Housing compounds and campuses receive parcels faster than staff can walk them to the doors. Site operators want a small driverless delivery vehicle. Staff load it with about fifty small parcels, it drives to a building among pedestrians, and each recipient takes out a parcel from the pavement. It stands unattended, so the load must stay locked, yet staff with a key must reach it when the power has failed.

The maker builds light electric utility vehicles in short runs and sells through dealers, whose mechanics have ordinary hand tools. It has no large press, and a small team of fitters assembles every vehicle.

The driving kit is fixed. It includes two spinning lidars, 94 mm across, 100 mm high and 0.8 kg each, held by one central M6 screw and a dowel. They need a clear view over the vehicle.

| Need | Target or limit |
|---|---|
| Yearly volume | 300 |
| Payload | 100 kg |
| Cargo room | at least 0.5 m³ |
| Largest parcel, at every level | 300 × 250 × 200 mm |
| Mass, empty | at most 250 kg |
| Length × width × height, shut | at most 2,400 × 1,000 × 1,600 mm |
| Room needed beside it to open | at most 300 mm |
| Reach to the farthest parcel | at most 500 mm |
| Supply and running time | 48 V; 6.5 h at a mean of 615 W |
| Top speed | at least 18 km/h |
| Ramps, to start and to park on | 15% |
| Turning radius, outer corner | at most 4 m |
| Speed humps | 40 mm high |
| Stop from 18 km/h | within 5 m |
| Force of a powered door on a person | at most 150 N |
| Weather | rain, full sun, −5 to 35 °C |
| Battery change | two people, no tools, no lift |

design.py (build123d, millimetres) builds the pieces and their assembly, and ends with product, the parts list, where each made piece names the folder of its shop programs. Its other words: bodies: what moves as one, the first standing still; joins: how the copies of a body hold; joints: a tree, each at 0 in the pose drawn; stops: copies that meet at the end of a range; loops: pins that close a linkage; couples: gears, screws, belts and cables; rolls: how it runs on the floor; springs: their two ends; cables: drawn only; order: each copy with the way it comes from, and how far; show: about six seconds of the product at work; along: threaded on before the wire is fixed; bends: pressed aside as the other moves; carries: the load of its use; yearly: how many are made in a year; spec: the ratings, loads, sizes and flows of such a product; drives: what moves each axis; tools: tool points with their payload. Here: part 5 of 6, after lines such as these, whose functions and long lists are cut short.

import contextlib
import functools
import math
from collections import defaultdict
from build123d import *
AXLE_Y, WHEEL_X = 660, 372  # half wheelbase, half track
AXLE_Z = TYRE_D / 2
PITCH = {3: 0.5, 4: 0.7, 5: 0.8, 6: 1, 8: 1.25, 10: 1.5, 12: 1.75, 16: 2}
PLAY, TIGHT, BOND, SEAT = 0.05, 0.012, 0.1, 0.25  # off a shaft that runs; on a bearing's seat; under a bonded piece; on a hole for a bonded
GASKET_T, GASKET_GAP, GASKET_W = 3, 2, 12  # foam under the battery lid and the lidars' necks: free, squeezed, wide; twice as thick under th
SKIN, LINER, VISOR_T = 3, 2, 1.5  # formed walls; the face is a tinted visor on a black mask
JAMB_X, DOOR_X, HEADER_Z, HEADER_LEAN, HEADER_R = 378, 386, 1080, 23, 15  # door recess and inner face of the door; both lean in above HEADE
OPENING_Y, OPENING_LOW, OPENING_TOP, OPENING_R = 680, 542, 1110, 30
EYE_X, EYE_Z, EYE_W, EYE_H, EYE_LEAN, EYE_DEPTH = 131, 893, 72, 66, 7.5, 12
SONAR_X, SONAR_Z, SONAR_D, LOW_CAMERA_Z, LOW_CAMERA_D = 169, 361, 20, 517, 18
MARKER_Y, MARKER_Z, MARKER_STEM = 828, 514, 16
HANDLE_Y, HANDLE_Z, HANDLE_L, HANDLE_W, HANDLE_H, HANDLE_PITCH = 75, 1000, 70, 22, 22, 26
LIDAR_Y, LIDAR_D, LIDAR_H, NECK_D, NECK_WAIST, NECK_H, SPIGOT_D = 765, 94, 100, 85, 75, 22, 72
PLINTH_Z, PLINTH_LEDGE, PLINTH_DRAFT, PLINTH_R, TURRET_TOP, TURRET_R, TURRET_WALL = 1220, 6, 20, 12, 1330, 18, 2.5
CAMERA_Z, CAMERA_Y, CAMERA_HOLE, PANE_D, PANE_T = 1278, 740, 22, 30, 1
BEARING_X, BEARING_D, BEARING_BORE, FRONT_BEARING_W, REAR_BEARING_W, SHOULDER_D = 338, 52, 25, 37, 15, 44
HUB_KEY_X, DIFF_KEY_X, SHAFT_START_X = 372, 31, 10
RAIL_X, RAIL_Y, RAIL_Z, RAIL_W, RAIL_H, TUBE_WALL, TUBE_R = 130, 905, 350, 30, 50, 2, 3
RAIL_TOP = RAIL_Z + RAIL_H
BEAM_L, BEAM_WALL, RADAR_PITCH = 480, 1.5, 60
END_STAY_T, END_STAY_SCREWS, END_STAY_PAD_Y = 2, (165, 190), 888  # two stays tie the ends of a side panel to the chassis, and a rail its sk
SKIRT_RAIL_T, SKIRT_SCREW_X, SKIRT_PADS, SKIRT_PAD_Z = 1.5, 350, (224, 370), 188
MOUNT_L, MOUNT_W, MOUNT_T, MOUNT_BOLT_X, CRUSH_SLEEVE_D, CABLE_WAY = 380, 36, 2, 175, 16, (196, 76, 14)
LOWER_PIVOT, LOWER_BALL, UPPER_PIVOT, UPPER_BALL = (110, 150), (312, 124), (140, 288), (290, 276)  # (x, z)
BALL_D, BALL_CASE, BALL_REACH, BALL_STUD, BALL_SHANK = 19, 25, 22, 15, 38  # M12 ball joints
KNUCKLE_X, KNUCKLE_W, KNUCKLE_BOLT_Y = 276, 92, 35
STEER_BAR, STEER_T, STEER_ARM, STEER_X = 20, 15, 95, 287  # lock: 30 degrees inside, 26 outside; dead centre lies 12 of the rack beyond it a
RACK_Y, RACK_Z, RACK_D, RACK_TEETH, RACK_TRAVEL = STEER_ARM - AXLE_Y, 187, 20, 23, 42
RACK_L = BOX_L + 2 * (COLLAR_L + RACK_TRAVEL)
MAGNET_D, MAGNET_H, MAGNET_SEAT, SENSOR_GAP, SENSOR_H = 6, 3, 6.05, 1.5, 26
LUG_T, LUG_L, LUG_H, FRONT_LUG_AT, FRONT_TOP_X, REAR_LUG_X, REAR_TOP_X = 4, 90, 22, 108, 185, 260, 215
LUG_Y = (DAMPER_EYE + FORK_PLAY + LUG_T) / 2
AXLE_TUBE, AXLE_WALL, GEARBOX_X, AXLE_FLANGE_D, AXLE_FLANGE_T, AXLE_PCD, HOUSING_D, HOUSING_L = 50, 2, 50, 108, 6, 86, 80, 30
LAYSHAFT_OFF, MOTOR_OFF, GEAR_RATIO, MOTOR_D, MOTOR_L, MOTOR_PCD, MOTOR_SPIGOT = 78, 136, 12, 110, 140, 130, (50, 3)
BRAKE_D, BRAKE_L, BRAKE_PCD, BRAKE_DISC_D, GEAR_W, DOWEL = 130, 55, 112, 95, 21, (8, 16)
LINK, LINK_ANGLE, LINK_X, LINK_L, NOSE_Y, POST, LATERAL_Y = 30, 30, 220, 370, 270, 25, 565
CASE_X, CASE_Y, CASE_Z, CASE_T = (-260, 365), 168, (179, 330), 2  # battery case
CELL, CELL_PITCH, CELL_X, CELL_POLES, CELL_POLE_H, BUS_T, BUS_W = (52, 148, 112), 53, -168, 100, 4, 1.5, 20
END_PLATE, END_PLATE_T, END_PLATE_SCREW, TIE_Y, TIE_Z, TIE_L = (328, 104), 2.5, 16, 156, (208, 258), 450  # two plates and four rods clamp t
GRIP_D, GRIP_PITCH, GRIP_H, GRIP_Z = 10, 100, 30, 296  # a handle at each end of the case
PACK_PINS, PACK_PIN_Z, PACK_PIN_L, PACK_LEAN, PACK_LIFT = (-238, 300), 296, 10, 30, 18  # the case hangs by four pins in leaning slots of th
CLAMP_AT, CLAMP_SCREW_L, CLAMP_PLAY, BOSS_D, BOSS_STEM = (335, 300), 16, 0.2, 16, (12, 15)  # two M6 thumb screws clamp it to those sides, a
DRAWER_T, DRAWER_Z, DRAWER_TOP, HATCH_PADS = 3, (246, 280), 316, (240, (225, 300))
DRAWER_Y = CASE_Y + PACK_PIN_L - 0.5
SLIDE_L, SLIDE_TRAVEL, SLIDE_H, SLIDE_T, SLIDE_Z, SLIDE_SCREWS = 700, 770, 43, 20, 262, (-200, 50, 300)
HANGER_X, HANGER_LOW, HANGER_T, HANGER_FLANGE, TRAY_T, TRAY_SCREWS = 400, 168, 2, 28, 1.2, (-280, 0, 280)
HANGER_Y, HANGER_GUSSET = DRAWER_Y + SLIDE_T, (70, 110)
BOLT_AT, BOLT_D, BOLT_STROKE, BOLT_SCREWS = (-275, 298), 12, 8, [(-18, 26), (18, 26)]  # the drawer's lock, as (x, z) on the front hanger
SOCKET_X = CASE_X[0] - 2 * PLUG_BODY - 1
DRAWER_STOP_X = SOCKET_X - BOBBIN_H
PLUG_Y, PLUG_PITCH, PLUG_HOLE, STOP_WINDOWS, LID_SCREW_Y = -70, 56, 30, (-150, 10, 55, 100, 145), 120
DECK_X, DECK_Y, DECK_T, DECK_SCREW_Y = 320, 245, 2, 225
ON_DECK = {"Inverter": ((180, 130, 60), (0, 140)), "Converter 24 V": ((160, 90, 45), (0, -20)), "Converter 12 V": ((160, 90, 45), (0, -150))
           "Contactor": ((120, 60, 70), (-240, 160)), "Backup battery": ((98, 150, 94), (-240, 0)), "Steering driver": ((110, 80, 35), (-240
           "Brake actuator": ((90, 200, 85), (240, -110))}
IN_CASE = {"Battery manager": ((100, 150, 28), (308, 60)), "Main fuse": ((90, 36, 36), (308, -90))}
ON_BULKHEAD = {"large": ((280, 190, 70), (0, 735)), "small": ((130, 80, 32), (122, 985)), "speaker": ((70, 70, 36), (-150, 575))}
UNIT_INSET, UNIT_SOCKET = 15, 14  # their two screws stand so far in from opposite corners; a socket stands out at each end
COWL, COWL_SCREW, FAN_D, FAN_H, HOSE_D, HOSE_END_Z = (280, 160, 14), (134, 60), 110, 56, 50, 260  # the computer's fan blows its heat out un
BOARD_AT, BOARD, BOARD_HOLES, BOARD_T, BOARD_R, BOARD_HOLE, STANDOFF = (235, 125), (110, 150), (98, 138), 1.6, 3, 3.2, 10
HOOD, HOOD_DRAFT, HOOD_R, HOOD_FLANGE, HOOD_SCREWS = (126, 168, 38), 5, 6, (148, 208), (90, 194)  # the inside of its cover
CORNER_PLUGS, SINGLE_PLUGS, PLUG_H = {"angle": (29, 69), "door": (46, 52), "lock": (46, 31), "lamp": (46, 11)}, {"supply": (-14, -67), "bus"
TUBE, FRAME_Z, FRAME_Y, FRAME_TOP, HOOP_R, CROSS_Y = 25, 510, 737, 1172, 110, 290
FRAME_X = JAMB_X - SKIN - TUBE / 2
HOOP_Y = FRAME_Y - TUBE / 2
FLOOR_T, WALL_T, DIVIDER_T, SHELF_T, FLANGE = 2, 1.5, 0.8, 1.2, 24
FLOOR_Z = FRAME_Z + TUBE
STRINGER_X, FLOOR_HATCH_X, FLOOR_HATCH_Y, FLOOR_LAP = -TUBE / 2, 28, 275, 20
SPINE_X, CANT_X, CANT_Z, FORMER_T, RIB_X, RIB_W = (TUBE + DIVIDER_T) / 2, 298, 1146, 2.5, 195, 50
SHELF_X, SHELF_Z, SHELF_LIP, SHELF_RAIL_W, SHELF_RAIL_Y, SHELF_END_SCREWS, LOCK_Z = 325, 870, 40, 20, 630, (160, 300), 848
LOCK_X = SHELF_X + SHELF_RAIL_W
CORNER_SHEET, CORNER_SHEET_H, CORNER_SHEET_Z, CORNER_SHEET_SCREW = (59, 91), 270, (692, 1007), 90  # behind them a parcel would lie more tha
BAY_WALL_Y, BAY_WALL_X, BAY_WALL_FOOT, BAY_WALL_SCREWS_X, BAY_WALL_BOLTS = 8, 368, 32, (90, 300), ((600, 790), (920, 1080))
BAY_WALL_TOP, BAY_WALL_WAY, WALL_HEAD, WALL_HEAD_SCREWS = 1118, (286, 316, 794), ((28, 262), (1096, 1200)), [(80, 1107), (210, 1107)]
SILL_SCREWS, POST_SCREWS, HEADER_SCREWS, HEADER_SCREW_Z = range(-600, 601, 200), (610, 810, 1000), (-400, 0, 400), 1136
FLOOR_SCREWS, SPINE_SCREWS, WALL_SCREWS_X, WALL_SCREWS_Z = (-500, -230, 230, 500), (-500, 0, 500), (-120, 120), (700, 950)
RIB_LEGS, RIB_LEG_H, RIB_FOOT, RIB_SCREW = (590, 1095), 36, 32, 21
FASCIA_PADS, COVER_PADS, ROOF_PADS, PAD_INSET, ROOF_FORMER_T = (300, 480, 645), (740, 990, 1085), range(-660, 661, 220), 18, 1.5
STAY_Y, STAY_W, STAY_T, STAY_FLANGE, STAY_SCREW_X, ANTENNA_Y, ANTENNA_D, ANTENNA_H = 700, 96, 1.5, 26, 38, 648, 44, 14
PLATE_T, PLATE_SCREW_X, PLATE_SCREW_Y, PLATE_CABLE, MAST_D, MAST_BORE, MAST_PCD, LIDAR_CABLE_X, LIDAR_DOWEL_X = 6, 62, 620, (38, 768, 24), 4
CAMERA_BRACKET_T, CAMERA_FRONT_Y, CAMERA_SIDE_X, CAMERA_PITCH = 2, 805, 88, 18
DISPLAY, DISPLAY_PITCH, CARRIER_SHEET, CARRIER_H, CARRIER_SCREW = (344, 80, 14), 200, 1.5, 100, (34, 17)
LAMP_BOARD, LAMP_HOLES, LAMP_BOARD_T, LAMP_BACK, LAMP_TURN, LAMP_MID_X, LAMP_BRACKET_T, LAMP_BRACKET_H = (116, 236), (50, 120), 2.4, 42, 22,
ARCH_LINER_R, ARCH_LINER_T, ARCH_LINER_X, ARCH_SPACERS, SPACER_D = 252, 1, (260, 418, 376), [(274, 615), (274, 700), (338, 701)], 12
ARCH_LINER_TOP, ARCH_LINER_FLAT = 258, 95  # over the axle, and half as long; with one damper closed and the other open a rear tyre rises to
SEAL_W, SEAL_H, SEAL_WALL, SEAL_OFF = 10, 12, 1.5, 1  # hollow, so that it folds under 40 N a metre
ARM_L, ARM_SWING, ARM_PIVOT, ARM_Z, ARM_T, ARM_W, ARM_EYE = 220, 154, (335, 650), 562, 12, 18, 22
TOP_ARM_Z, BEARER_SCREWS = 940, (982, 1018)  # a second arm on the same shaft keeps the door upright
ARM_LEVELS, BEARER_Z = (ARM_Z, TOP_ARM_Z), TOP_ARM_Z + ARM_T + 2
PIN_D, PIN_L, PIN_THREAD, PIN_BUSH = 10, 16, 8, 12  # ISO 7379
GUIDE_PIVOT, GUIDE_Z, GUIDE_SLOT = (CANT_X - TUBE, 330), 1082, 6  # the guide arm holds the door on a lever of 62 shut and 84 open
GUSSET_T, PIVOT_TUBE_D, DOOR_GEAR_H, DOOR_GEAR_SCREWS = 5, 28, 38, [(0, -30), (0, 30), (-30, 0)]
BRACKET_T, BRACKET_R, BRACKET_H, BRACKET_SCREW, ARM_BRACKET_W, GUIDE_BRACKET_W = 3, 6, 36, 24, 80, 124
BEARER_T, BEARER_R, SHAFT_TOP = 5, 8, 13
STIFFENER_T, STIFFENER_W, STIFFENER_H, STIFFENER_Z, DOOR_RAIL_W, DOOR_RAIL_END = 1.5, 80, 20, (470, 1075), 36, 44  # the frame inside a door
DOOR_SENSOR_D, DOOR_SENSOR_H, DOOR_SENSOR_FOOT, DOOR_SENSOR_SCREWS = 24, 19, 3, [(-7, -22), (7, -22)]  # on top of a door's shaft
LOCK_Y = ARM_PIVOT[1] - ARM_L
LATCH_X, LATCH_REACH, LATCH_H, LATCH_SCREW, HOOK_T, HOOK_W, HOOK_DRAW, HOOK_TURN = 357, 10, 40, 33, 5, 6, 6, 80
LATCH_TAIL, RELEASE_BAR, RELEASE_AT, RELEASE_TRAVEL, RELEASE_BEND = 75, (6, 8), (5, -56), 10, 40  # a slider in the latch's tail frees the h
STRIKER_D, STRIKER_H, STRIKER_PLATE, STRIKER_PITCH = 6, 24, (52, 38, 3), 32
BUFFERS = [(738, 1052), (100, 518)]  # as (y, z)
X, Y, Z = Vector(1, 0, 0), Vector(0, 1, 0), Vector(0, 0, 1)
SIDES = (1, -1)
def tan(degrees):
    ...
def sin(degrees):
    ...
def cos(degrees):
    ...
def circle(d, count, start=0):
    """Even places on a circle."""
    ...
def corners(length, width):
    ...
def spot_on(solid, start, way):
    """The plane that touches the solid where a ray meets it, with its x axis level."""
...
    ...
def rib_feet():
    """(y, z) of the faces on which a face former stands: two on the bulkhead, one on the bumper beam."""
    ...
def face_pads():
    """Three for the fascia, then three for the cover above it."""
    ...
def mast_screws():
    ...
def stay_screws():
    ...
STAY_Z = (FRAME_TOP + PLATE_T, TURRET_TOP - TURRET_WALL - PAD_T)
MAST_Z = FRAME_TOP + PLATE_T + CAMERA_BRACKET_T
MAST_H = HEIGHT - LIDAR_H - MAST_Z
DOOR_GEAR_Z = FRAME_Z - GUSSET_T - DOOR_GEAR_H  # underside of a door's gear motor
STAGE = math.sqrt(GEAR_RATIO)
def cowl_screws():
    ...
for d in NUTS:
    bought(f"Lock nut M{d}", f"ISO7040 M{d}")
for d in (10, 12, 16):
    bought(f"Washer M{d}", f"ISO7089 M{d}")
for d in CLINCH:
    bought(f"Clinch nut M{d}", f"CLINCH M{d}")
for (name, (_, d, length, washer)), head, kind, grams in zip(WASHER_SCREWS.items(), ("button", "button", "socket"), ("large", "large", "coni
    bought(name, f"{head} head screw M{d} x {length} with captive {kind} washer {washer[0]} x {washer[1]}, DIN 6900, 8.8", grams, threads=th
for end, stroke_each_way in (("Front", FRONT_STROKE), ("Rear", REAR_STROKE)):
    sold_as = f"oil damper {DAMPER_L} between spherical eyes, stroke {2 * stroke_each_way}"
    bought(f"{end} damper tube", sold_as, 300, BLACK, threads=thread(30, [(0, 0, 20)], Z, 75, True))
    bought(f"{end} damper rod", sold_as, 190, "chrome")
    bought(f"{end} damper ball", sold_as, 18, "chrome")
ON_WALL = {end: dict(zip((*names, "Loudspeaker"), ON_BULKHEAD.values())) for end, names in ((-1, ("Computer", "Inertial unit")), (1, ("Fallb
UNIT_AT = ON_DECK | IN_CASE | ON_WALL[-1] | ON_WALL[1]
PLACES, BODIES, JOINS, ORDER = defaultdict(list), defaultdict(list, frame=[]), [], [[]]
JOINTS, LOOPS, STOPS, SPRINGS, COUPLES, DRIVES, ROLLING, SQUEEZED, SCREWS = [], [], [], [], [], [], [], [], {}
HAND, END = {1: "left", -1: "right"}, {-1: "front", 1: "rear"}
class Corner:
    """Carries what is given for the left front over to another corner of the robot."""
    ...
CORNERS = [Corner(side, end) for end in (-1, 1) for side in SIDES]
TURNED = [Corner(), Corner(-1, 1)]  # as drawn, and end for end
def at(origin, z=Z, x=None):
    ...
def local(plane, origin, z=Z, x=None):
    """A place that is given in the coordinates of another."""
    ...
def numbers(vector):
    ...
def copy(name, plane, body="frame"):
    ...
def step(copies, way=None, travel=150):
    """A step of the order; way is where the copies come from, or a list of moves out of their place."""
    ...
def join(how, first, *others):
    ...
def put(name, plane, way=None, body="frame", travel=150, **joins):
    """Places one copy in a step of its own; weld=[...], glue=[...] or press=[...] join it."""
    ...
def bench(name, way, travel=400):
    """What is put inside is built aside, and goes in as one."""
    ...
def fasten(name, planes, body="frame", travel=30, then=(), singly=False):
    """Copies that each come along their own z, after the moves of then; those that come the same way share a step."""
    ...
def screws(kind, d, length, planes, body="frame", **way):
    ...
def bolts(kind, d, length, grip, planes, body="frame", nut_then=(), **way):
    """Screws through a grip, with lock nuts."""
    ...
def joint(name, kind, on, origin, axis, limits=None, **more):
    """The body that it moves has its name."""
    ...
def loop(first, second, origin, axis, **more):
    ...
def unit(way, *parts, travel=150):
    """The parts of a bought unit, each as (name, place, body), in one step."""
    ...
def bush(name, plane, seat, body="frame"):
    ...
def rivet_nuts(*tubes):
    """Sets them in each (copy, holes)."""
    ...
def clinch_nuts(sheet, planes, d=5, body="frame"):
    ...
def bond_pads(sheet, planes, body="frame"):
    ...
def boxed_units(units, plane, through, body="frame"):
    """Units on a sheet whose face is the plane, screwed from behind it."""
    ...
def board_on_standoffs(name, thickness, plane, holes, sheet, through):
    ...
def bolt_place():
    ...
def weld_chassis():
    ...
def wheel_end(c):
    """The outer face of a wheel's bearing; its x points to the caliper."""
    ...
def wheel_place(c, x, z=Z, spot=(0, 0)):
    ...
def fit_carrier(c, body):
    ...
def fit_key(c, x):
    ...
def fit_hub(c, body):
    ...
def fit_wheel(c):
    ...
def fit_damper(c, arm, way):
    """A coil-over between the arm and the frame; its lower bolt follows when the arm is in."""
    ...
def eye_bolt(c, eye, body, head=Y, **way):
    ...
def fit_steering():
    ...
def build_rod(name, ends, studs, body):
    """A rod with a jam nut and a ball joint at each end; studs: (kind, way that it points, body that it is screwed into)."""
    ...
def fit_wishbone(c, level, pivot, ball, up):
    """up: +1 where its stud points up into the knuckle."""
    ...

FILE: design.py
def fit_front_corner(c):
    knuckle, wheel, rod = f"{c.name} knuckle", f"{c.name} wheel", f"{c.name} tie rod"
    upper, upper_ball = fit_wishbone(c, "upper", UPPER_PIVOT, UPPER_BALL, -1)
    low_eye = fit_damper(c, f"{c.name} lower arm", None)
    collar = f"Rack bush-{SIDES.index(c.side) + 1}"
    bellows = put("Bellows", c.at((0, RACK_Y, RACK_Z), x=Y, z=X), c(X), clamp=[collar])
    with bench(rod, c(X)):
        build_rod("Tie rod", [c(TIE_INNER), c(TIE_OUTER)], [("Axial joint", c(-X), "rack"), ("Rod end", Z, knuckle)], rod)
        washer = put("Washer M12", c.at((RACK_L / 2, RACK_Y, RACK_Z), x=Y, z=X), c(-X), "rack")
        put("Steering arm", c.at((KNUCKLE_X, -AXLE_Y, AXLE_Z), x=X, y=Y), Z, knuckle)
    STOPS.append({"joint": "rack", "at": -c.side * RACK_TRAVEL, "between": [washer, collar]})
    SQUEEZED.append([bellows, f"Axial joint case-{len(PLACES['Axial joint case'])}"])
    with bench(knuckle, -Z):
        upright = put("Knuckle", c.at((KNUCKLE_X, -AXLE_Y, AXLE_Z), y=Z, z=X), body=knuckle)
        seat = wheel_place(c, BEARING_X - FRONT_BEARING_W)
        inner, outer = unit(c(X), ("Front bearing inner", seat, wheel), ("Front bearing outer", seat, knuckle))
        join("press", outer, upright)
        fit_carrier(c, knuckle)
        put("Stub axle", wheel_end(c), c(-X), wheel, press=[inner])
        fit_key(c, HUB_KEY_X)
        fit_hub(c, knuckle)
    screws("Cap", 8, 35, [c.at((KNUCKLE_X - STEER_BAR, side * KNUCKLE_BOLT_Y - AXLE_Y, AXLE_Z), x=Y, z=-X) for side in SIDES], knuckle, travel=37, singly=True)
    lower, lower_ball = fit_wishbone(c, "lower", LOWER_PIVOT, LOWER_BALL, 1)
    eye_bolt(c, low_eye, lower, -Y, nut_then=[Z * 45, Y * 200])
    joint(knuckle, "ball", lower, lower_ball, (upper_ball - lower_ball).normalized())
    joint(wheel, "hinge", knuckle, wheel_place(c, BEARING_X - FRONT_BEARING_W / 2).origin, X)
    joint(rod, "ball", "rack", c(TIE_INNER), c(TIE_OUTER - TIE_INNER).normalized())
    loop(upper, knuckle, upper_ball, Z, type="ball")
    loop(rod, knuckle, c(TIE_OUTER), Z, type="ball")


# ---------------------------------------------------------------- rear axle
def weld_rear_axle():
    axle = "rear axle"
    nose = put("Nose plate", at((0, NOSE_Y, NOSE_Z)), body=axle)
    for c in CORNERS[2:]:
        heel, forward = Vector(LINK_X, AXLE_TUBE / 2 - AXLE_Y, AXLE_Z), Vector(LINK_WAY.X, -LINK_WAY.Y)
        link = put("Trailing link", c.at(heel, x=(-cos(LINK_ANGLE), -sin(LINK_ANGLE)), z=forward), -Z, axle, weld=[nose])
        tube = put("Axle tube", wheel_place(c, GEARBOX_X + AXLE_FLANGE_T), Y, axle, weld=[link])
        put("Axle flange", wheel_place(c, GEARBOX_X), Y, axle, weld=[tube])
        put("Bearing housing", wheel_place(c, BEARING_X - HOUSING_L), c(X), axle, weld=[tube])
        for side in SIDES:
            put("Damper lug", c.at((REAR_LUG_X, side * LUG_Y - AXLE_Y, AXLE_Z + AXLE_TUBE / 2), x=X, z=Z), Z, axle, weld=[tube])
        if c.side > 0:
            put("Rod post", at(LATERAL_ENDS[1] - Z * BALL_REACH, -Z), Z, axle, weld=[link])
    case, _ = unit(-Z, ("Ball joint case", at((0, NOSE_Y, NOSE_Z)), axle), ("Ball joint stud", at((0, NOSE_Y, NOSE_Z)), "frame"))
    join("press", case, nose)


def fit_rear_axle():
    axle, box = "rear axle", at((0, AXLE_Y, AXLE_Z), X, Y)
    lay, shaft = local(box, (LAYSHAFT_OFF, 0, 0)), local(box, (MOTOR_OFF, 0, 0))
    motor, tail = shaft.offset(GEARBOX_X), shaft.offset(GEARBOX_X + MOTOR_L)
    with bench(axle, -Z):
        weld_rear_axle()
        _, cage, layshaft, pinion, *outputs = unit(Y, ("Reducer case", box, axle), ("Reducer differential", box, "differential"), ("Reducer layshaft", lay, "layshaft"),
                                                   ("Reducer input", shaft, "rotor"), *[("Reducer output", wheel_place(c, 0), f"{c.name} wheel") for c in CORNERS[2:]], travel=300)
        for number, c in enumerate(CORNERS[2:], 1):
            dowels = fasten("Dowel", [wheel_place(c, GEARBOX_X + AXLE_FLANGE_T - DOWEL[1], spot=spot) for spot in circle(AXLE_PCD, 2, 45)], axle, singly=True)
            join("press", f"Axle flange-{number}", *dowels)
            screws("Cap", 8, 20, [wheel_place(c, GEARBOX_X + AXLE_FLANGE_T, spot=spot) for spot in circle(AXLE_PCD, 4)], axle, singly=True)
        drive = unit(X, ("Motor stator", motor, axle), ("Motor rotor", motor, "rotor"), travel=60)
        screws("Cap", 8, 20, [local(motor, (x, y, 8)) for x, y in circle(MOTOR_PCD, 4, 45)], axle, singly=True)
        unit(X, ("Parking brake", tail, axle), ("Parking brake disc", tail, "rotor"), travel=40)
        screws("Cap", 6, 65, [local(tail, (x, y, BRAKE_L)) for x, y in circle(BRAKE_PCD, 3, 90)], axle)
        for number, c in enumerate(CORNERS[2:], 1):
            wheel, seat = f"{c.name} wheel", wheel_place(c, BEARING_X - REAR_BEARING_W)
            with bench(f"{c.name} half shaft", c(X)):
                half_shaft = put("Half shaft", wheel_end(c), body=wheel)
                inner, outer = unit(c(X), ("Rear bearing inner", seat, wheel), ("Rear bearing outer", seat, axle))
                for x in (DIFF_KEY_X, HUB_KEY_X):
                    fit_key(c, x)
            join("press", inner, half_shaft)
            join("press", outer, f"Bearing housing-{number}")
            fit_carrier(c, axle)
            fit_hub(c, axle)
            joint(wheel, "hinge", axle, seat.offset(REAR_BEARING_W / 2).origin, X)
        with bench("lateral rod", Z):
            build_rod("Lateral rod", LATERAL_ENDS, [("Rod end", Z, "frame"), ("Rod end", -Z, axle)], "lateral rod")
    joint(axle, "ball", "frame", (0, NOSE_Y, NOSE_Z), Z)
    joint("lateral rod", "ball", "frame", LATERAL_ENDS[0], X)
    loop("lateral rod", axle, LATERAL_ENDS[1], Z, type="ball")
    for c in CORNERS[2:]:
        eye_bolt(c, fit_damper(c, axle, [c(X) * 25, c(30, 0, 12), -Y * 200, -Z * 500]), axle)
    for name, plane in (("differential", box), ("layshaft", lay), ("rotor", shaft)):
        joint(name, "hinge", axle, plane.origin, X)
    for name, leads, ratio, pair in (("layshaft", "differential", -STAGE, [layshaft, cage]), ("rotor", "layshaft", -STAGE, [pinion, layshaft]),
                                     *[(f"{c.name} wheel", "differential", 1, [output, cage]) for c, output in zip(CORNERS[2:], outputs)]):
        COUPLES.append({"follows": name, "drive": leads, "ratio": round(ratio, 4), "between": pair, "unit": True})  # the wheels as when running straight
    DRIVES.append({"joint": "differential", "by": drive, "rated": 50, "peak": 130, "speed": 1590, "brake": True})


# ---------------------------------------------------------------- battery drawer and power deck
POLE_Z = CELL_Z + CELL[2] + CELL_POLE_H
END_POLES = {side: Vector(CELL_X + 7 * CELL_PITCH, side * CELL_PITCH / 2, POLE_Z) for side in SIDES}

PLUG_SCREWS = [PLUG_Y + side * PLUG_PITCH / 2 for side in SIDES]


def stack_cells(pack):
    """Two rows, with foam between all cans; the rods squeeze each row with about 500 N."""
    def end_plate(end):
        plate = put("End plate", at((PACK_X + end * PACK_L / 2, 0, CASE_FLOOR), x=X * end), X, pack)
        clinch_nuts(plate, [at((x, y, CASE_FLOOR + END_PLATE_T)) for x, y in end_plate_screws() if (x - PACK_X) * end > 0], body=pack)
        return plate

    first, cells, middle = end_plate(-1), [], CELL_Z + CELL[2] / 2
    for side in SIDES:
        last = first
        for k in range(9):
            x = CELL_X + k * CELL_PITCH
            last = put("Cell separator", at((x - CELL_PITCH + CELL[0] / 2, side * CELL_ROW, middle), X, Z), X, pack, 20, glue=[last])
            if k < 8:
                cells.append(last := put("Cell", at((x, side * CELL_ROW, CELL_Z)), X, pack, 20))
        if side > 0:
            put("Cell pad", at((PACK_X, CELL_ROW - CELL[1] / 2, middle), -Y), -Y, pack, 20, glue=cells)
    end_plate(1)
    ties = [(side * TIE_Y, z) for side in SIDES for z in TIE_Z]
    fasten("Cell tie", [at((PACK_X + TIE_L / 2, y, z), X) for y, z in ties], pack, TIE_L + 10)
    fasten("Lock nut M5", [at((PACK_X + end * (PACK_L / 2 + END_PLATE_T), y, z), X * end) for end in SIDES for y, z in ties], pack)
    return cells


def build_pack(pack):
    x0, x1 = CASE_X
    case = put("Battery case", Plane.XY, body=pack)
    walls = {way: put(name, at((x, 0, 0), x=X * -way), X * way, pack, weld=[case]) for name, x, way in (("Plug wall", x0, -1), ("End wall", x1, 1))}
    for side in SIDES:
        put("Pack boss", at((CLAMP_AT[0], side * CASE_Y, CLAMP_AT[1]), Y * side), Y * side, pack, 30, weld=[case])
    lid_screws = []
    for x, way in ((x0, -1), (x1, 1)):
        lid_screws += [at((x, side * LID_SCREW_Y, CASE_Z[1] - 12), X * way) for side in SIDES]
        clinch_nuts(walls[way], [local(plane, (0, 0, -CASE_T), -Z) for plane in lid_screws[-2:]], 3, pack)
        put("Pack handle", at((x, 0, GRIP_Z), X * way, Z), X * way, pack)
        screws("Button", 5, 12, [at((x - way * CASE_T, side * GRIP_PITCH / 2, GRIP_Z), X * -way) for side in SIDES], pack)
    pins = [at((x, side * CASE_Y, PACK_PIN_Z), Y * side) for x in PACK_PINS for side in SIDES]
    fasten("Pack pin", pins, pack)
    fasten("Lock nut M8", [local(pin, (0, 0, -CASE_T), -Z) for pin in pins], pack)
    put("Drawer plug", at((x0, PLUG_Y, SLIDE_Z), -X), -X, pack)
    screws("Button", 5, 12, [at((x0 + CASE_T, y, SLIDE_Z), X) for y in PLUG_SCREWS], pack)
    boxed_units(IN_CASE, Plane.XY.offset(CASE_FLOOR), CASE_T, pack)
    liner = put("Cell liner", at((PACK_X, 0, CASE_FLOOR)), Z, pack, glue=[case])
    with bench("cells", Z):
        join("glue", liner, *stack_cells(pack))
    screws("Button", 5, 10, [at((x, y, CASE_Z[0]), -Z) for x, y in end_plate_screws()], pack)
    # In series: along one row, across at the inner end, and back
    bars = [at((CELL_X + (k + 0.5) * CELL_PITCH, side * (CELL_ROW + (-1) ** k * CELL_POLES / 2), POLE_Z)) for side in SIDES for k in range(7)] + [at((CELL_X, 0, POLE_Z), x=Y)]
    fasten("Bus bar", bars, pack)
    fasten("Cable lug", [at(pole) for pole in END_POLES.values()], pack)
    poles = [local(bar, (side * CELL_PITCH / 2, 0, 0)) for bar in bars for side in SIDES] + [at(pole) for pole in END_POLES.values()]
    fasten("Pole screw", [pole.offset(BUS_T) for pole in poles], pack)
    with bench("battery lid", Z):
        lid = put("Battery lid", Plane.XY, body=pack)
        put("Lid gasket", at(((x0 + x1) / 2, 0, CASE_Z[1] + GASKET_GAP), -Z), -Z, pack, glue=[lid])
    screws("Button", 3, 6, [plane.offset(TRAY_T) for plane in lid_screws], pack)


def fit_battery():
    """A bolt holds the drawer shut, and the hangers then keep the thumb screws in. Pulled out and unclamped, the pack is lifted off by its handles, 40 clear of the body."""
    drawer, pack, bolt, front = "battery drawer", "battery pack", "drawer bolt", hatch_plane()
    with bench("floating socket", X):
        put("Drawer socket", at((SOCKET_X, PLUG_Y, SLIDE_Z), X))
        fasten("Bobbin", [at((SOCKET_X, y, SLIDE_Z), -X) for y in PLUG_SCREWS])
    fasten("Lock nut M5", [at((DRAWER_STOP_X - HANGER_T, y, SLIDE_Z), -X) for y in PLUG_SCREWS])
    clamps = {f"{END[side]} pack screw": at((CLAMP_AT[0], side * DRAWER_Y, CLAMP_AT[1]), Y * side) for side in SIDES}
    with bench(drawer, X, 800):
        bracket = put("Hatch bracket", front, body=drawer)
        for side in SIDES:
            put("Drawer side", at((0, side * (DRAWER_Y - DRAWER_T / 2), 0)), -X, drawer, weld=[bracket])
        for side in SIDES:
            unit(Y * side, ("Slide rail", at((SLIDE_SCREWS[1], side * HANGER_Y, SLIDE_Z), Y * -side), "frame"),
                 ("Slide middle rail", at((SLIDE_SCREWS[1], side * (DRAWER_Y + SLIDE_T / 2), SLIDE_Z), Y * -side), f"{END[side]} slide"),
                 ("Slide rail", at((SLIDE_SCREWS[1], side * DRAWER_Y, SLIDE_Z), Y * side, -X), drawer))
            screws("Button", 5, 8, [at((x, side * (DRAWER_Y - DRAWER_T), SLIDE_Z), Y * -side) for x in SLIDE_SCREWS], drawer)
        put("Battery hatch", Plane.XY, X, drawer, glue=bond_pads(bracket, [local(front, spot) for spot in hatch_pads()], drawer))
        with bench(pack, [PACK_WAY * (PACK_LIFT + PIN_D), Z * 250]):
            build_pack(pack)
        thumb_screws = [put("Thumb screw", plane, plane.z_dir, name, 30) for name, plane in clamps.items()]
    screws("Button", 5, 8, [at((x, side * (HANGER_Y + HANGER_T), SLIDE_Z), Y * side) for side in SIDES for x in SLIDE_SCREWS])
    lock = unit(-Y, ("Drawer lock", bolt_place(), "frame"), ("Drawer bolt", bolt_place(), bolt), travel=40)
    screws("Button", 5, 8, [local(bolt_place(), (x, y, 3)) for x, y in BOLT_SCREWS], travel=70)
    joint(bolt, "slide", "frame", bolt_place().origin, -Y, [0, BOLT_STROKE])
    DRIVES.append({"joint": bolt, "by": lock, "rated": 12, "peak": 20, "speed": 200})
    rail, half, free = Vector(SLIDE_SCREWS[1], DRAWER_Y + SLIDE_T / 2, SLIDE_Z), SLIDE_TRAVEL / 2, {bolt: BOLT_STROKE}
    joint("front slide", "slide", "frame", Corner(1, 1)(rail), X, [0, half], after=free)
    joint(drawer, "slide", "front slide", Corner(1, 1)(rail), X, [0, half], after=free)
    joint("rear slide", "slide", "frame", rail, X, [0, half], after=free | {drawer: half})
    out, undone = free | {name: half for name in (drawer, "rear slide", "front slide")}, 360 * (CLAMP_SCREW_L + 1) / PITCH[6]
    joint(pack, "slide", drawer, (PACK_PINS[1], DRAWER_Y, PACK_PIN_Z), PACK_WAY, [0, PACK_LIFT], lifts_off=True, after=out | {name: undone for name in clamps})
    for number, ((name, plane), screw) in enumerate(zip(clamps.items(), thumb_screws), 1):
        joint(name, "screw", pack, plane.origin, plane.z_dir, [0, undone], pitch=PITCH[6], comes_out=True, holds_by=[screw, f"Drawer side-{number}"], after=out)
    put("Undertray", Plane.XY.offset(HANGER_LOW - TRAY_T), -Z)
    screws("Button", 5, 8, [at((x, y, HANGER_LOW - TRAY_T), -Z) for x, y in tray_screws()])


def fit_deck():
    top = Plane.XY.offset(RAIL_TOP + DECK_T)
    with bench("power deck", Z):
        deck = put("Power deck", Plane.XY.offset(RAIL_TOP))
        board_on_standoffs("Body controller", BOARD_T, local(top, BOARD_AT), BOARD_HOLES, deck, DECK_T)
        clinch_nuts(deck, [at((x, y, RAIL_TOP), -Z) for x, y in hood_screws()], 3)
        with bench("controller cover", Z):
            put("Controller cover", local(top, BOARD_AT))
            for name, (_, spots) in zip(("Grommet", "Large grommet"), hood_holes()):
                fasten(name, [local(top, Vector(BOARD_AT) + (*spot, HOOD[2] + WALL_T)) for spot in spots])
        screws("Button", 3, 8, [local(top, (x, y, WALL_T)) for x, y in hood_screws()])
        boxed_units(ON_DECK, top, DECK_T)
    screws("Button", 5, 16, [local(top, spot) for spot in corners(2 * RAIL_X, 2 * DECK_SCREW_Y)])


# ---------------------------------------------------------------- upper frame and cargo space
def weld_upper_frame():
    """Gives the roof formers, and by corner the pivot tubes."""
    middle, tubes, lugs, formers = FRAME_Z + TUBE / 2, {}, {}, []
    sills = {1: put("Sill rail", at((FRAME_X, 0, middle)))}
    bars = [put(name, c.at((0, -y, middle), x=X, z=Z), -X, weld=sills.values()) for c in TURNED for name, y in (("Floor bar", CROSS_Y), ("End bar", HOOP_Y))]
    sills[-1] = put("Sill rail", at((-FRAME_X, 0, middle), x=-X), -X, weld=bars)
    stringers = [put("Middle stringer", at((STRINGER_X, 0, middle)), Z, weld=bars[::2])]
    stringers += [put("End stringer", at((STRINGER_X, end * STRINGER_Y, middle)), Z, weld=pair) for end, pair in ((-1, bars[:2]), (1, bars[2:]))]
    hoops = [put("Hoop", c.at((0, -HOOP_Y, FLOOR_Z), x=X, z=Z), Z, weld=sills.values()) for c in TURNED]
    spine = put("Spine rail", at((SPINE_X, 0, FRAME_TOP - TUBE / 2)), Z, weld=hoops)
    for turned in TURNED:
        cant = put("Cant rail", turned.at((CANT_X, 0, CANT_Z), x=X, z=Z), Z, weld=hoops)
        formers.append(put("Roof former", turned.at((0, 0, 0), x=X, z=Z), Z, weld=[cant]))
        for y in HEADER_SCREWS:
            lug = put("Header lug", turned.at((0, y, 0), x=X, z=Z), turned(X), weld=[cant])
            lugs[lug] = turned.on(local(on_header(y, HEADER_SCREW_Z), (0, 0, -SKIN - TUBE_WALL), -Z))
        for c in CORNERS:
            if c.side == turned.side:
                put("Guide block", at(c(GUIDE_PIVOT[0], -GUIDE_PIVOT[1], GUIDE_BLOCK_Z)), -Z, weld=[cant])
                gusset = put("Door gusset", c.at((0, 0, FRAME_Z - GUSSET_T / 2), x=X, y=-Y), -Z, weld=[sills[c.side], bars[2 + c.end]])
                tubes[c.name] = put("Door pivot tube", at(c(ARM_PIVOT[0], -ARM_PIVOT[1], FRAME_Z)), Z, weld=[gusset])
    rivet_nuts((spine, SPINE_NUTS), *[(tube, holes) for pair, holes in ((sills.values(), SILL_NUTS), (bars[1::2], END_BAR_NUTS), (hoops, HOOP_NUTS), (stringers, STRINGER_NUTS)) for tube in pair])
    for bar, y in zip(bars, (-CROSS_Y, -HOOP_Y, CROSS_Y, HOOP_Y)):
        join("glue", bar, *fasten("Crush sleeve", [at((side * MOUNT_BOLT_X, y, FLOOR_Z - TUBE_WALL), -Z) for side in SIDES]))
    for lug, plane in lugs.items():
        clinch_nuts(lug, [plane])
    return formers, tubes


def latch_place(c):
    """Its tail points to the robot's."""
    return Plane(c(LATCH_X, -LOCK_Y, LOCK_Z), x_dir=c(X), z_dir=c(X).cross(-Y))


def fit_latch(c):
    """The arms bring a door onto its seals; the hook then squeezes them, with 100 N at most, a limit in the body controller, and its worm holds it."""
    latch, release, plane = f"{c.name} latch", f"{c.name} release", latch_place(c)
    *parts, _ = unit(c(X), ("Door lock", plane, "frame"), ("Door hook", plane, latch), ("Door release", plane, release))
    joint(release, "slide", "frame", plane.from_local_coords(RELEASE_AT), Y, [0, RELEASE_TRAVEL])
    COUPLES.append({"follows": release, "drive": "hand release", "ratio": 1, "cable": True})
    joint(latch, "hinge", "frame", plane.origin, plane.z_dir, [0, HOOK_TURN], after={f"{c.name} door arm": ARM_SWING})
    DRIVES.append({"joint": latch, "by": parts, "rated": 2, "peak": 3, "speed": 90})


def fit_fan(wall):
    """Cool air rises into the open nose; the fan draws it through the computer's fins, which stay 30 K over it, and blows it out below."""
    size, middle = ON_BULKHEAD["large"]
    fins = local(wall, (*middle, size[2]))
    fan = put("Computer fan", fins, fins.z_dir)
    screws("Button", 4, 20, [local(fins, (x, y, COWL[2])) for x, y in cowl_screws()])
    put("Air hose", local(fins, (0, -FAN_D / 2 - 5, COWL[2] + FAN_H / 2), -Y), -Z, travel=40, clamp=[fan])


def fit_bay_wall(c, name, foot, heights):
    """Screwed to the sheet under it, and bolted to the divider."""
    put(name, c.at((0, 0, 0), x=X, z=Z), c(X), travel=450)
    screws("Button", 5, 8, [at(c(x, y, foot + SHELF_T)) for x, y in bay_wall_feet()])
    bolts("Button", 5, 10, DIVIDER_T + SHELF_T, [at(c(DIVIDER_T / 2 + SHELF_T, BAY_WALL_Y + FLANGE / 2, z), c(X)) for z in heights])


def fit_cargo_space():
    under_lip = [-Z * 60]
    with bench("floor", [Z * 30, X * 900]):
        floor = put("Floor", Plane.XY.offset(FLOOR_Z))
        clinch_nuts(floor, [at((x, y, FLOOR_Z), -Z) for x, y in hatch_screws()])
    for c in TURNED:
        with bench(f"{HAND[c.side]} floor hatch", Z, 30):
            hatch = put("Floor hatch", c.at((0, 0, FLOOR_Z + FLOOR_T), x=X, z=Z))
            clinch_nuts(hatch, [at(c(x, y, FLOOR_Z + FLOOR_T), -Z) for x, y in bay_wall_feet()])
    screws("Button", 5, 16, [at((x, y, FLOOR_Z + FLOOR_T * (1 + (abs(y) < FLOOR_HATCH_Y)))) for x, y in floor_screws()])
    screws("Button", 5, 8, [at((x, y, FLOOR_Z + 2 * FLOOR_T)) for x, y in hatch_screws()])
    for y, sheet in ((CROSS_Y, FLOOR_T), (HOOP_Y, 0)):
        bolts("Button", 8, 40, sheet + TUBE + MOUNT_T, [at((*spot, FLOOR_Z + sheet)) for spot in corners(2 * MOUNT_BOLT_X, 2 * y)], singly=not sheet)
    put("Divider", Plane.XY, Z, travel=700)
    screws("Button", 5, 16, [at((x, y, FLOOR_Z + FLOOR_T + DIVIDER_T)) for x, y in divider_screws()])
    screws("Button", 5, 16, [at((-DIVIDER_T / 2, y, FRAME_TOP - TUBE / 2), -X) for y in SPINE_SCREWS])
    for c in TURNED:
        fit_bay_wall(c, "Lower wall", FLOOR_Z + 2 * FLOOR_T, BAY_WALL_BOLTS[0])
    for c in TURNED:
        with bench(f"{HAND[c.side]} shelf", Y, 1600):
            shelf = put("Shelf", c.at((0, 0, SHELF_Z), x=X, z=Z))
            put("Shelf rail", c.at(((SHELF_X + LOCK_X) / 2, 0, SHELF_Z - SHELF_LIP / 2), x=X, z=Z), c(X), weld=[shelf])
            clinch_nuts(shelf, [at(c(x, y, SHELF_Z - SHELF_T), -Z) for x, y in bay_wall_feet()])
        for end in SIDES:
            fit_latch(Corner(c.side, end))
        screws("Button", 5, 12, [c.at((LOCK_X - TUBE_WALL, y, LOCK_Z), x=Y, z=-X) for y in LOCK_SCREWS], travel=40, then=under_lip)
    grip = DIVIDER_T + 2 * SHELF_T
    bolts("Button", 5, 12, grip, [at((grip / 2, y, SHELF_SCREW_Z), X) for y in SPINE_SCREWS], nut_then=under_lip, then=under_lip)
    for c in TURNED:
        fit_bay_wall(c, "Upper wall", SHELF_Z, BAY_WALL_BOLTS[1])
        put("Wall head", c.at((0, 0, 0), x=X, z=Z), Z)
        bolts("Button", 5, 10, 2 * SHELF_T, [at(c(x, BAY_WALL_Y - SHELF_T, z), c(-Y)) for x, z in WALL_HEAD_SCREWS])
    for c in CORNERS:
        for z in CORNER_SHEET_Z:
            put("Corner sheet", c.at((0, 0, z), x=X, y=Y), c(-Y), travel=250)
    bolts("Button", 5, 12, grip, [at((grip / 2, y, z), X) for y, z in corner_sheet_bolts()])
    for c in TURNED:
        outside = c.at((0, -FRAME_Y - WALL_T, 0), x=X, z=-Y)
        with bench(f"{END[c.end]} bulkhead", c(-Y)):
            put("Bulkhead", c.at((0, -FRAME_Y, 0), x=X, z=Z))
            boxed_units(ON_WALL[c.end], outside, WALL_T)
            if c.end < 0:
                fit_fan(outside)
            fasten("Grommet", [local(outside, spot) for spot in wall_grommets()])
        screws("Button", 5, 16, [local(outside, spot) for spot in wall_screws()])
        for side in SIDES:
            bolts("Button", 5, 12, WALL_T + SHELF_T, [local(outside, (side * x, SHELF_SCREW_Z)) for x in SHELF_END_SCREWS], nut_then=[*under_lip, c(Y) * 40])


def fit_roof(formers):
    top = FRAME_TOP + PLATE_T
    for c in TURNED:
        plate = put("Sensor plate", c.at((0, 0, FRAME_TOP), x=X, z=Z), Z)
        put("Antenna", at(c(0, -ANTENNA_Y, top)), Z, glue=[plate])
        put("Camera bracket", c.at((0, 0, top), x=X, z=Z), Z)
        screws("Cap", 5, 20, [at(c(side * PLATE_SCREW_X, -HOOP_Y, MAST_Z)) for side in SIDES])
        screws("Cap", 5, 20, [at((SPINE_X, c.end * PLATE_SCREW_Y, top))])
    pads = [pad for c, former in zip(TURNED, formers) for pad in bond_pads(former, [c.on(place) for place in roof_pads()])]
    roof = put("Roof", Plane.XY, Z, travel=250, glue=pads)
    for c in TURNED:
        whole = c.at((0, 0, 0), x=X, z=Z)
        put("Eaves seal", whole, [-Z * 5, c(X) * 150], glue=[roof])
        put("Roof seal", whole, [-Z * 25, c(-Y) * 150], glue=[roof])
        put("Turret gasket", whole.offset(PLINTH_Z), Z, glue=[roof])
        for spot, way in camera_spots():
            plane = c.at(spot, y=Z, z=way)
            put("Camera", plane, plane.z_dir)
            screws("Button", 3, 8, [local(plane, (0, side * CAMERA_PITCH / 2, -CAMERA_BRACKET_T), -Z) for side in SIDES])
        with bench(f"{END[c.end]} turret", Z):
            stay = put("Turret stay", whole)
            clinch_nuts(stay, [at(c(x, y, top + STAY_T)) for x, y in stay_screws()])
            turret = put("Turret", whole, Z, glue=bond_pads(stay, [at(c(side * STAY_W / 4, 15 - STAY_Y, STAY_Z[1])) for side in SIDES]))
            for spot, way in camera_spots():
                plane = c.on(spot_on(turret_body(TURRET_WALL), spot, way)).offset(-PANE_T - 2 * BOND)
                put("Camera pane", plane, [-plane.z_dir * 20, -Z * 100], glue=[turret])
        for x, y in stay_screws():  # each comes in through the door opening on its side
            screws("Cap", 5, 12, [at(c(x, y, FRAME_TOP), -Z)], travel=60, then=[c(x, 0) * 12])
        mast = c.at((0, -LIDAR_Y, MAST_Z), x=X, z=Z)
        with bench(f"{END[c.end]} lidar", Z):
            post = put("Lidar mast", mast)
            put("Neck gasket", at(c(0, -LIDAR_Y, TURRET_TOP + GASKET_GAP), -Z), -Z, travel=MAST_H, glue=[post])
            put("Lidar", mast.offset(MAST_H), Z)
            screws("Cap", 6, 20, [local(mast, (0, 0, MAST_H - 12), -Z)], travel=MAST_H + 20)
        screws("Cap", 5, 20, [at(c(x, y, FRAME_TOP), -Z) for x, y in mast_screws()])


def in_beam(c, x):
    """Inside the front wall of a bumper beam."""
    return c.at((x, BEAM_WALL - RAIL_Y - RAIL_W, RAIL_Z + RAIL_H / 2), x=X, z=Y)


def fit_radar(c):
    put("Radar", c.at((0, -RAIL_Y - RAIL_W, RAIL_Z + RAIL_H / 2), x=X, z=-Y), c(-Y))
    screws("Cap", 5, 12, [in_beam(c, side * RADAR_PITCH / 2) for side in SIDES], travel=50)


def fit_face(c):
    """Built on a bench; the tail is the same, with a touch screen, the switches, the hand release and the charge inlet."""
    front, display, whole, low_pads, top_pads = c.end < 0, c.on(display_plane()), c.at((0, 0, 0), x=X, z=Z), [], []
    with bench("face" if front else "tail", c(-Y)):
        put("Display carrier", display)
        if front:
            unit(display.z_dir, ("Eye display", display, "frame"), *[("Lit eye", local(display, (side * EYE_X, 0, DISPLAY[2])), "frame") for side in SIDES])
        else:
            screen = put("Touch screen", display, display.z_dir)
        screws("Button", 5, 8, [local(display, (side * DISPLAY_PITCH / 2, 0, -CARRIER_SHEET), -Z) for side in SIDES])
        formers = [put(name, whole, c(X) * side) for side, name in zip(SIDES, ("Face former", "Face former B"))]
        for former, x, own in zip(formers, rib_screws_x(), (Corner(side * c.side, c.end) for side in SIDES)):
            for pads, places in ((low_pads, face_pads()[:len(FASCIA_PADS)]), (top_pads, face_pads()[len(FASCIA_PADS):])):
                pads += bond_pads(former, [own.on(place) for place in places])
            clinch_nuts(former, [c.at((x, y - FORMER_T, z), x=X, z=-Y) for y, z in rib_feet()] + [own.at((RIB_X + FORMER_T, y, z), x=Y, z=X) for y, z in former_screws()[:2]]
                        + [own.at((RIB_X, y, z), x=Y, z=-X) for y, z in former_screws()[2:]])
        screws("Button", 5, 8, [local(display, (side * (RIB_X - CARRIER_SHEET), up * CARRIER_SCREW[0], -CARRIER_SCREW[1]), X * -side) for side in SIDES for up in SIDES])
        for lamp in (Corner(side, c.end) for side in SIDES):
            bracket = put("Lamp bracket", lamp.on(lamp_plane()), lamp(X))
            screws("Button", 5, 8, [lamp.at((RIB_X + FORMER_T + LAMP_BRACKET_T, y, z), x=Y, z=X) for y, z in former_screws()[2:]])
            board_on_standoffs("Lamp board", LAMP_BOARD_T, lamp.on(lamp_plane()), LAMP_HOLES, bracket, LAMP_BRACKET_T)
        if front:
            put("Face cover", whole, c(-Y), glue=[put("Face mask", whole, c(-Y), glue=top_pads)])
        else:
            put("Tail cover", whole, c(-Y), glue=[*top_pads, put("Screen seal", whole, display.z_dir, glue=[screen])])
        fascia = put("Fascia", whole, c(-Y), glue=low_pads)
        for hand in ("Left", "Right"):
            put(f"{hand} light guide" if front else f"{hand} tail light guide", whole, c(-Y), glue=[fascia])
        for name, x, z in (("Sonar", SONAR_X, SONAR_Z), ("Sonar", -SONAR_X, SONAR_Z), ("Low camera", 0, LOW_CAMERA_Z)):
            plane = c.on(on_face(x, z)).offset(BOND)
            put(name, plane, plane.z_dir, travel=40, glue=[fascia])
        if not front:
            key, stop, release, inlet = planes = [c.on(plane).offset(0.03) for plane in tail_holes()]
            unit(key.z_dir, ("Key switch", key, "frame"), ("Key barrel", key, "key switch"))
            unit(stop.z_dir, ("Stop button", stop, "frame"), ("Stop head", stop, "stop button"))
            unit(release.z_dir, ("Release case", release, "frame"), ("Release handle", release, "hand release"))
            put("Charge inlet", inlet, inlet.z_dir)
            fasten("Stop nut", [local(plane, (0, 0, -SKIN - BOND), -Z) for plane in planes], travel=50)
            joint("key switch", "hinge", "frame", key.origin, key.z_dir, [0, 90])
            joint("stop button", "slide", "frame", stop.origin, -stop.z_dir, [0, 5])
            joint("hand release", "slide", "frame", release.origin, release.z_dir, [0, RELEASE_TRAVEL])
    for x in rib_screws_x():
        screws("Button", 5, 8, [c.at((x, -FRAME_Y, z), x=X, z=Y) for z in RIB_LEGS], travel=550)
        screws("Button", 5, 8, [in_beam(c, x)], travel=50)


# ---------------------------------------------------------------- sides and doors
ARM_OPEN = Vector(sin(ARM_SWING), cos(ARM_SWING))  # where the left front arms point


def fit_guide_arm(c):
    """It takes the door's bracket with it, whose pin would find no room under the side panel's header."""
    guide, door, pivot = f"{c.name} guide arm", f"{c.name} door", Vector(GUIDE_PIVOT[0], -GUIDE_PIVOT[1], GUIDE_Z)
    ear = pivot + ARM_OPEN * ARM_L - Z
    with bench(guide, c(X)):
        link = put("Guide arm", c.at(pivot, x=ARM_OPEN, z=Z), body=guide)
        for spot, owner in ((pivot, "frame"), (ear + Z, door)):
            bush("Door bush", at(c(spot), -Z), link, guide)
            fasten("Washer M10", [at(c(spot) + Z * (ARM_T + 0.5))], owner)  # in the middle of its end play
        put("Guide bracket", c.at(ear, x=X, z=-Z), -Z, door)
        fasten("Door pin", [at(c(ear))], door)
        fasten("Lock nut M8", [at(c(ear) - Z * BRACKET_T, -Z)], door, 50)
    fasten("Door pin", [at(c(pivot) + Z * (GUIDE_BLOCK_Z - GUIDE_Z), -Z)])


def fit_door_drive(c, tube):
    pivot, under = Vector(ARM_PIVOT[0], -ARM_PIVOT[1]), FRAME_Z - GUSSET_T
    for z, way in ((ARM_Z - 1, Z), (FRAME_Z, -Z)):
        bush("Pivot bush", at(c(pivot) + Z * z, way), tube)
    middle = pivot + Z * (under - DOOR_GEAR_H / 2)
    motor = unit(-Z, ("Door gear motor", c.at(middle, x=X, y=-Y), "frame"), ("Door worm wheel", c.at(middle, x=ARM_OPEN, z=Z), f"{c.name} door arm"), travel=50)
    screws("Cap", 5, 45, [at(c(x, -y, DOOR_GEAR_Z), -Z) for x, y in gear_screws()])
    liner_top = AXLE_Z + ARCH_LINER_TOP + ARCH_LINER_T
    step([copy("Liner spacer", at(c(x, -y, liner_top))) for x, y in ARCH_SPACERS], -Z, 20)
    turned = TURNED[c.side < 0]
    put("Arch liner A" if c.side == -c.end else "Arch liner B", at(c(0, -AXLE_Y, AXLE_Z), x=turned(X)), c(X), travel=250)
    screws("Cap", 5, 55, [at(c(x, -y, liner_top - ARCH_LINER_T), -Z) for x, y in ARCH_SPACERS])
    # The sensor on the shaft places the bridge's limits, whatever the clutch has slipped. Over the last 30 degrees of shutting 6 N m: 27 N onto the seals, and at most 80 N on
    # a hand, since the doors of a side shut one after the other. Over the last 50 degrees of opening 3 N m: 65 N at the jamb, 20 N at the pillar. Without power the clutch yields to a push of 70 N.
    DRIVES.append({"joint": f"{c.name} door arm", "by": motor, "rated": 10, "peak": 15, "speed": 40})


def fit_side(c):
    ends = [Corner(c.side, end) for end in SIDES]
    with bench(f"{HAND[c.side]} side", c(X), 300):
        panel = put(f"{HAND[c.side].title()} side panel", c.at((0, 0, 0), x=X, z=Z))
        dab = lambda plane: put("Bond pad", plane, c(-X), travel=100, glue=[panel])
        put("Skirt rail", c.at((0, 0, 0), x=X, z=Z), c(-X), glue=[dab(c.on(skirt_plane(), Y * end * y)) for end in SIDES for y in SKIRT_PADS])
        for own in ends:
            put("End stay", own.at((0, 0, RAIL_Z + RAIL_H / 2), x=X, y=Y), c(-X), glue=[dab(own.on(end_stay_pad()))])
    for name, planes in (("Panel screw", side_screws()[:-len(HEADER_SCREWS)]), ("Header screw", side_screws()[-len(HEADER_SCREWS):])):
        fasten(name, [c.on(plane) for plane in planes], travel=20)  # 1 N m only, so that the panel can slide
    for own in ends:
        screws("Button", 5, 16, [own.at((x, END_STAY_T - RAIL_Y, RAIL_Z + RAIL_H / 2), x=X, z=Y) for x in END_STAY_SCREWS], then=[own(Y) * 130, own(X) * 350])
        screws("Button", 5, 10, [at(own(SKIRT_SCREW_X, -TRAY_SCREW_Y, SKIRT_RAIL_Z), -Z)])
    bend = OPENING_R + SEAL_OFF + SEAL_W / 2
    sill, header = Plane((JAMB_X, 0, OPENING_LOW + OPENING_R), x_dir=Y, z_dir=X), on_header(0, HEADER_Z + HEADER_R * tan(HEADER_LEAN / 2) * cos(HEADER_LEAN))
    for plane, up in ((sill, -1), (header, 1)):
        put("Long seal", c.on(plane, plane.y_dir * up * bend), c(X), glue=[panel])
        for end in SIDES:
            corner = c.at(plane.origin + Y * end * (OPENING_Y - OPENING_R), x=Y * end if end == up else plane.y_dir * up, z=plane.z_dir)
            put("Corner seal", corner, c(X), glue=[panel])
    for end in SIDES:
        put("End seal", c.at(Y * end * (OPENING_Y - OPENING_R + bend), x=X, z=Z), c(X), glue=[panel])
    return panel

def hang_door(c):
    """The door stands open; its arms shut it by turning through their range."""
    arm, guide, door = f"{c.name} door arm", f"{c.name} guide arm", f"{c.name} door"
    pivots = [Vector(x, -y) for x, y in (ARM_PIVOT, GUIDE_PIVOT)]
    pins, shift, hand = [pivot + ARM_OPEN * ARM_L for pivot in pivots], (ARM_OPEN - Y) * ARM_L, "A" if c.side == -c.end else "B"
    with bench(arm, [Z * 100, c(X) * 300]):
        shaft = put("Door shaft", c.at(pivots[0] + Z * DOOR_GEAR_Z, x=ARM_OPEN, z=Z), body=arm)
        levers = [put("Swing arm", c.at(pivots[0] + Z * (z + ARM_T / 2), x=ARM_OPEN, y=Z.cross(ARM_OPEN)), Z, arm, 450, weld=[shaft]) for z in ARM_LEVELS]
        for lever, z in zip(levers, ARM_LEVELS):
            bush("Door bush", at(c(pins[0]) + Z * (z + ARM_T)), lever, arm)
        put("Magnet", at(c(pivots[0]) + Z * (BEARER_Z + SHAFT_TOP - MAGNET_H)), Z, arm, glue=[shaft])
    with bench(f"{c.name} shaft bearer", [Z * 15, c(Y) * 150, c(X) * 300]):
        bearer = put(f"Shaft bearer {hand}", at(c(pivots[0]) + Z * BEARER_Z, x=X * c.side))
        bush("Pivot bush", at(c(pivots[0]) + Z * BEARER_Z, -Z), bearer)
        seat = c.at(pivots[0] + Z * (BEARER_Z + BEARER_T), y=Y, z=Z)
        put("Door sensor", seat, Z)
        screws("Button", 3, 8, [local(seat, (x, y, DOOR_SENSOR_FOOT)) for x, y in DOOR_SENSOR_SCREWS])
    screws("Button", 5, 16, [c.at((FRAME_X, BEARER_T - BAY_Y, z), x=X, z=Y) for z in BEARER_SCREWS], then=[c(Y) * 100])
    fasten("Large washer", [at(c(pivots[0]) + Z * DOOR_GEAR_Z, -Z)], arm, 60)
    join("glue", shaft, *screws("Cap", 6, 12, [at(c(pivots[0]) + Z * (DOOR_GEAR_Z - 1.6), -Z)], arm, travel=60))  # thread locker
    fit_wheel(c)
    ears = [pins[0] + Z * (z + ARM_T + 1) for z in ARM_LEVELS]
    inside = lambda through, spots: [c.at(shift + (DOOR_X - through, y, z), x=Y, z=-X) for y, z in spots]
    with bench(door, c(X)):
        shell = at(c(shift), x=X * c.side)
        liner = put(f"Door liner {hand}", shell, body=door)
        centre_seal = put(f"Centre seal {hand}", shell, c(Y), door, glue=[liner])
        SQUEEZED.extend([f"Long seal-{k}", centre_seal] for k in ((1, 2) if c.side > 0 else (3, 4)))
        for y, z in BUFFERS:
            put("Buffer", c.at(shift + (DOOR_X, -y, z), x=Y, z=X), c(-X), door, glue=[liner])
        with bench(f"{door} frame", c(X)):
            upright = put("Door stiffener", c.at(shift + (DOOR_X + LINER, -LOCK_Y, 0), x=X, z=Z), body=door, glue=[liner])
            rail = put("Door rail", c.at(shift + (DOOR_X + LINER, 0, door_screws()[4][1]), x=X, y=Y), c(Y), door, weld=[upright], glue=[liner])
            for channel, spots in ((upright, door_screws()[:4] + door_screws()[6:]), (rail, door_screws()[4:6])):
                clinch_nuts(channel, [c.at(shift + (DOOR_X + LINER + STIFFENER_T, y, z), x=Y, z=X) for y, z in spots], body=door)
        with bench(f"{door} skin", c(X)):
            skin = put(f"Door skin {hand}", shell, body=door, glue=[liner])
            put("Handle", c.on(on_flank(-HANDLE_Y, HANDLE_Z), shift), c(X), door)
            screws("Button", 4, 10, [local(c.on(plane, shift), (0, 0, -SKIN), -Z) for plane in handle_screws()], door)
        if hand == "A":
            put("Meeting seal", shell, c(Y), door, glue=[skin])
        for ear in ears:
            put("Arm bracket", c.at(ear, x=X, z=Z), c(-X), door)
        put("Door keeper", c.at(shift + (DOOR_X, -LOCK_Y, LOCK_Z), x=Y, z=-X), c(-X), door)
        screws("Button", 5, 12, inside(BRACKET_T, door_screws()[:4]) + inside(STRIKER_PLATE[2], door_screws()[6:]), door)
    for ear in ears:
        fasten("Washer M10", [at(c(ear) - Z * (PIN_L - 2), -Z)], door)
        fasten("Door pin", [at(c(ear), -Z)], door)
        fasten("Lock nut M8", [at(c(ear) + Z * BRACKET_T)], door, 12)
    screws("Button", 5, 12, inside(BRACKET_T, door_screws()[4:6]), door, then=[-Z * 60])
    axis = Z * -c.side * c.end
    joint(arm, "hinge", "frame", c(pivots[0]) + Z * (FRAME_Z + ARM_Z) / 2, axis, [0, ARM_SWING])
    joint(door, "hinge", arm, c(pins[0]) + Z * (ARM_Z + ARM_T / 2), axis)
    joint(guide, "hinge", "frame", c(pivots[1]) + Z * (GUIDE_Z + 2), axis)
    loop(guide, door, c(pins[1]) + Z * (GUIDE_Z + 2), axis)


def assemble():
    weld_chassis()
    for c in TURNED:
        fit_radar(c)
    fit_steering()
    for c in CORNERS[:2]:
        fit_front_corner(c)
    fit_rear_axle()
    fit_battery()
    fit_deck()
    with bench("upper frame", Z):
        formers, tubes = weld_upper_frame()
    for c in CORNERS:
        fit_guide_arm(c)
    fit_cargo_space()
    fit_roof(formers)
    for c in CORNERS:
        fit_door_drive(c, tubes[c.name])
    for c in TURNED:
        fit_face(c)
    panels = {c.side: fit_side(c) for c in TURNED}
    for c in CORNERS:
        hang_door(c)
    for c in CORNERS[:2]:
        plane = c.on(on_flank(-MARKER_Y, MARKER_Z)).offset(BOND)
        lamp, _ = unit(plane.z_dir, ("Marker lamp", plane, "frame"), ("Marker lens", plane, "frame"), travel=30)
        join("glue", lamp, panels[c.side])


# ================================================================ cables and hoses
# They are tied to the frame every 200 mm and before each plug; the ties are left off
CABLES = []


class Cable:
    """Runs from point to point, with bends of more than three diameters; x and y are given as for the left front."""

    def __init__(self, d, start, c=Corner(), body="frame", finish="black rubber", bend=0):
        self.d, self.c, self.finish, self.bend, self.runs, self.ends = d, c, finish, max(bend, 3.3 * d), [(body, [Vector(start)])], {}
        CABLES.append(self)

    def to(self, *points):
        self.runs[-1][1].extend(Vector(point) for point in points)
        return self

    def by(self, move):
        return self.to(self.runs[-1][1][-1] + move)

    def along(self, axis, value):
        return self.by(axis * (value - self.runs[-1][1][-1].dot(axis)))

    def x(self, value):
        return self.along(self.c(X), value)

    def y(self, value):
        return self.along(self.c(Y), value)

    def z(self, value):
        return self.along(Z, value)

    def into(self, port, axes=(Y, X, Z)):
        for axis in axes:
            self.along(axis, port.dot(axis))
        return self

    def over(self, z, port):
        """Up to z, straight across, and down into a port."""
        return self.z(z).to((port.X, port.Y, z), port)

    def loop_to(self, body, point):
        """A free loop, to a clip on another body."""
        self.runs.append((body, [Vector(point)]))
        return self

    def pulls(self, handle, body):
        """Its wire is hooked into a body at each end."""
        self.ends = {0: handle, -1: body}

    def entry(self):
        through = []
        for body, points in self.runs:
            points = [p for p, before in zip(points, [None, *points]) if before is None or (p - before).length > 0.01]
            ways = [(b - a).normalized() for a, b in zip(points, points[1:])]
            through.append((body, points[0], ways[0]))
            for point, before, after in zip(points[1:], ways, ways[1:]):
                lead = self.bend * tan(before.get_angle(after) / 2)
                through += [(body, point - before * lead, before), (body, point + after * lead, after)] * (lead > 0.01)
            through.append((body, points[-1], ways[-1]))
        for end, body in self.ends.items():
            through[end] = (body, *through[end][1:])
        return {"d": self.d, "finish": self.finish, "through": [[body, numbers(point), numbers(way)] for body, point, way in through]}


def socket(name, end, x=0):
    """The top of the socket at one end of a unit on the deck or in the battery."""
    (_, deep, high), (at_x, at_y) = UNIT_AT[name]
    return Vector(at_x + x, at_y + end * (deep + UNIT_SOCKET) / 2, (RAIL_TOP + DECK_T if name in ON_DECK else CASE_FLOOR) + 0.6 * high)


def wall_socket(c, size, end, x):
    """The upper or lower socket of a unit on a bulkhead."""
    (_, deep, high), (at_x, at_z) = ON_BULKHEAD[size]
    return c(at_x + x, -FRAME_Y - WALL_T - 0.4 * high, at_z + end * (deep / 2 + UNIT_SOCKET))


def controller_plug(kind, c=None):
    spot = Vector(SINGLE_PLUGS[kind]) if c is None else Corner(c.side, -c.end)(CORNER_PLUGS[kind])
    return spot + (*BOARD_AT, RAIL_TOP + STANDOFF + BOARD_T + PLUG_H)
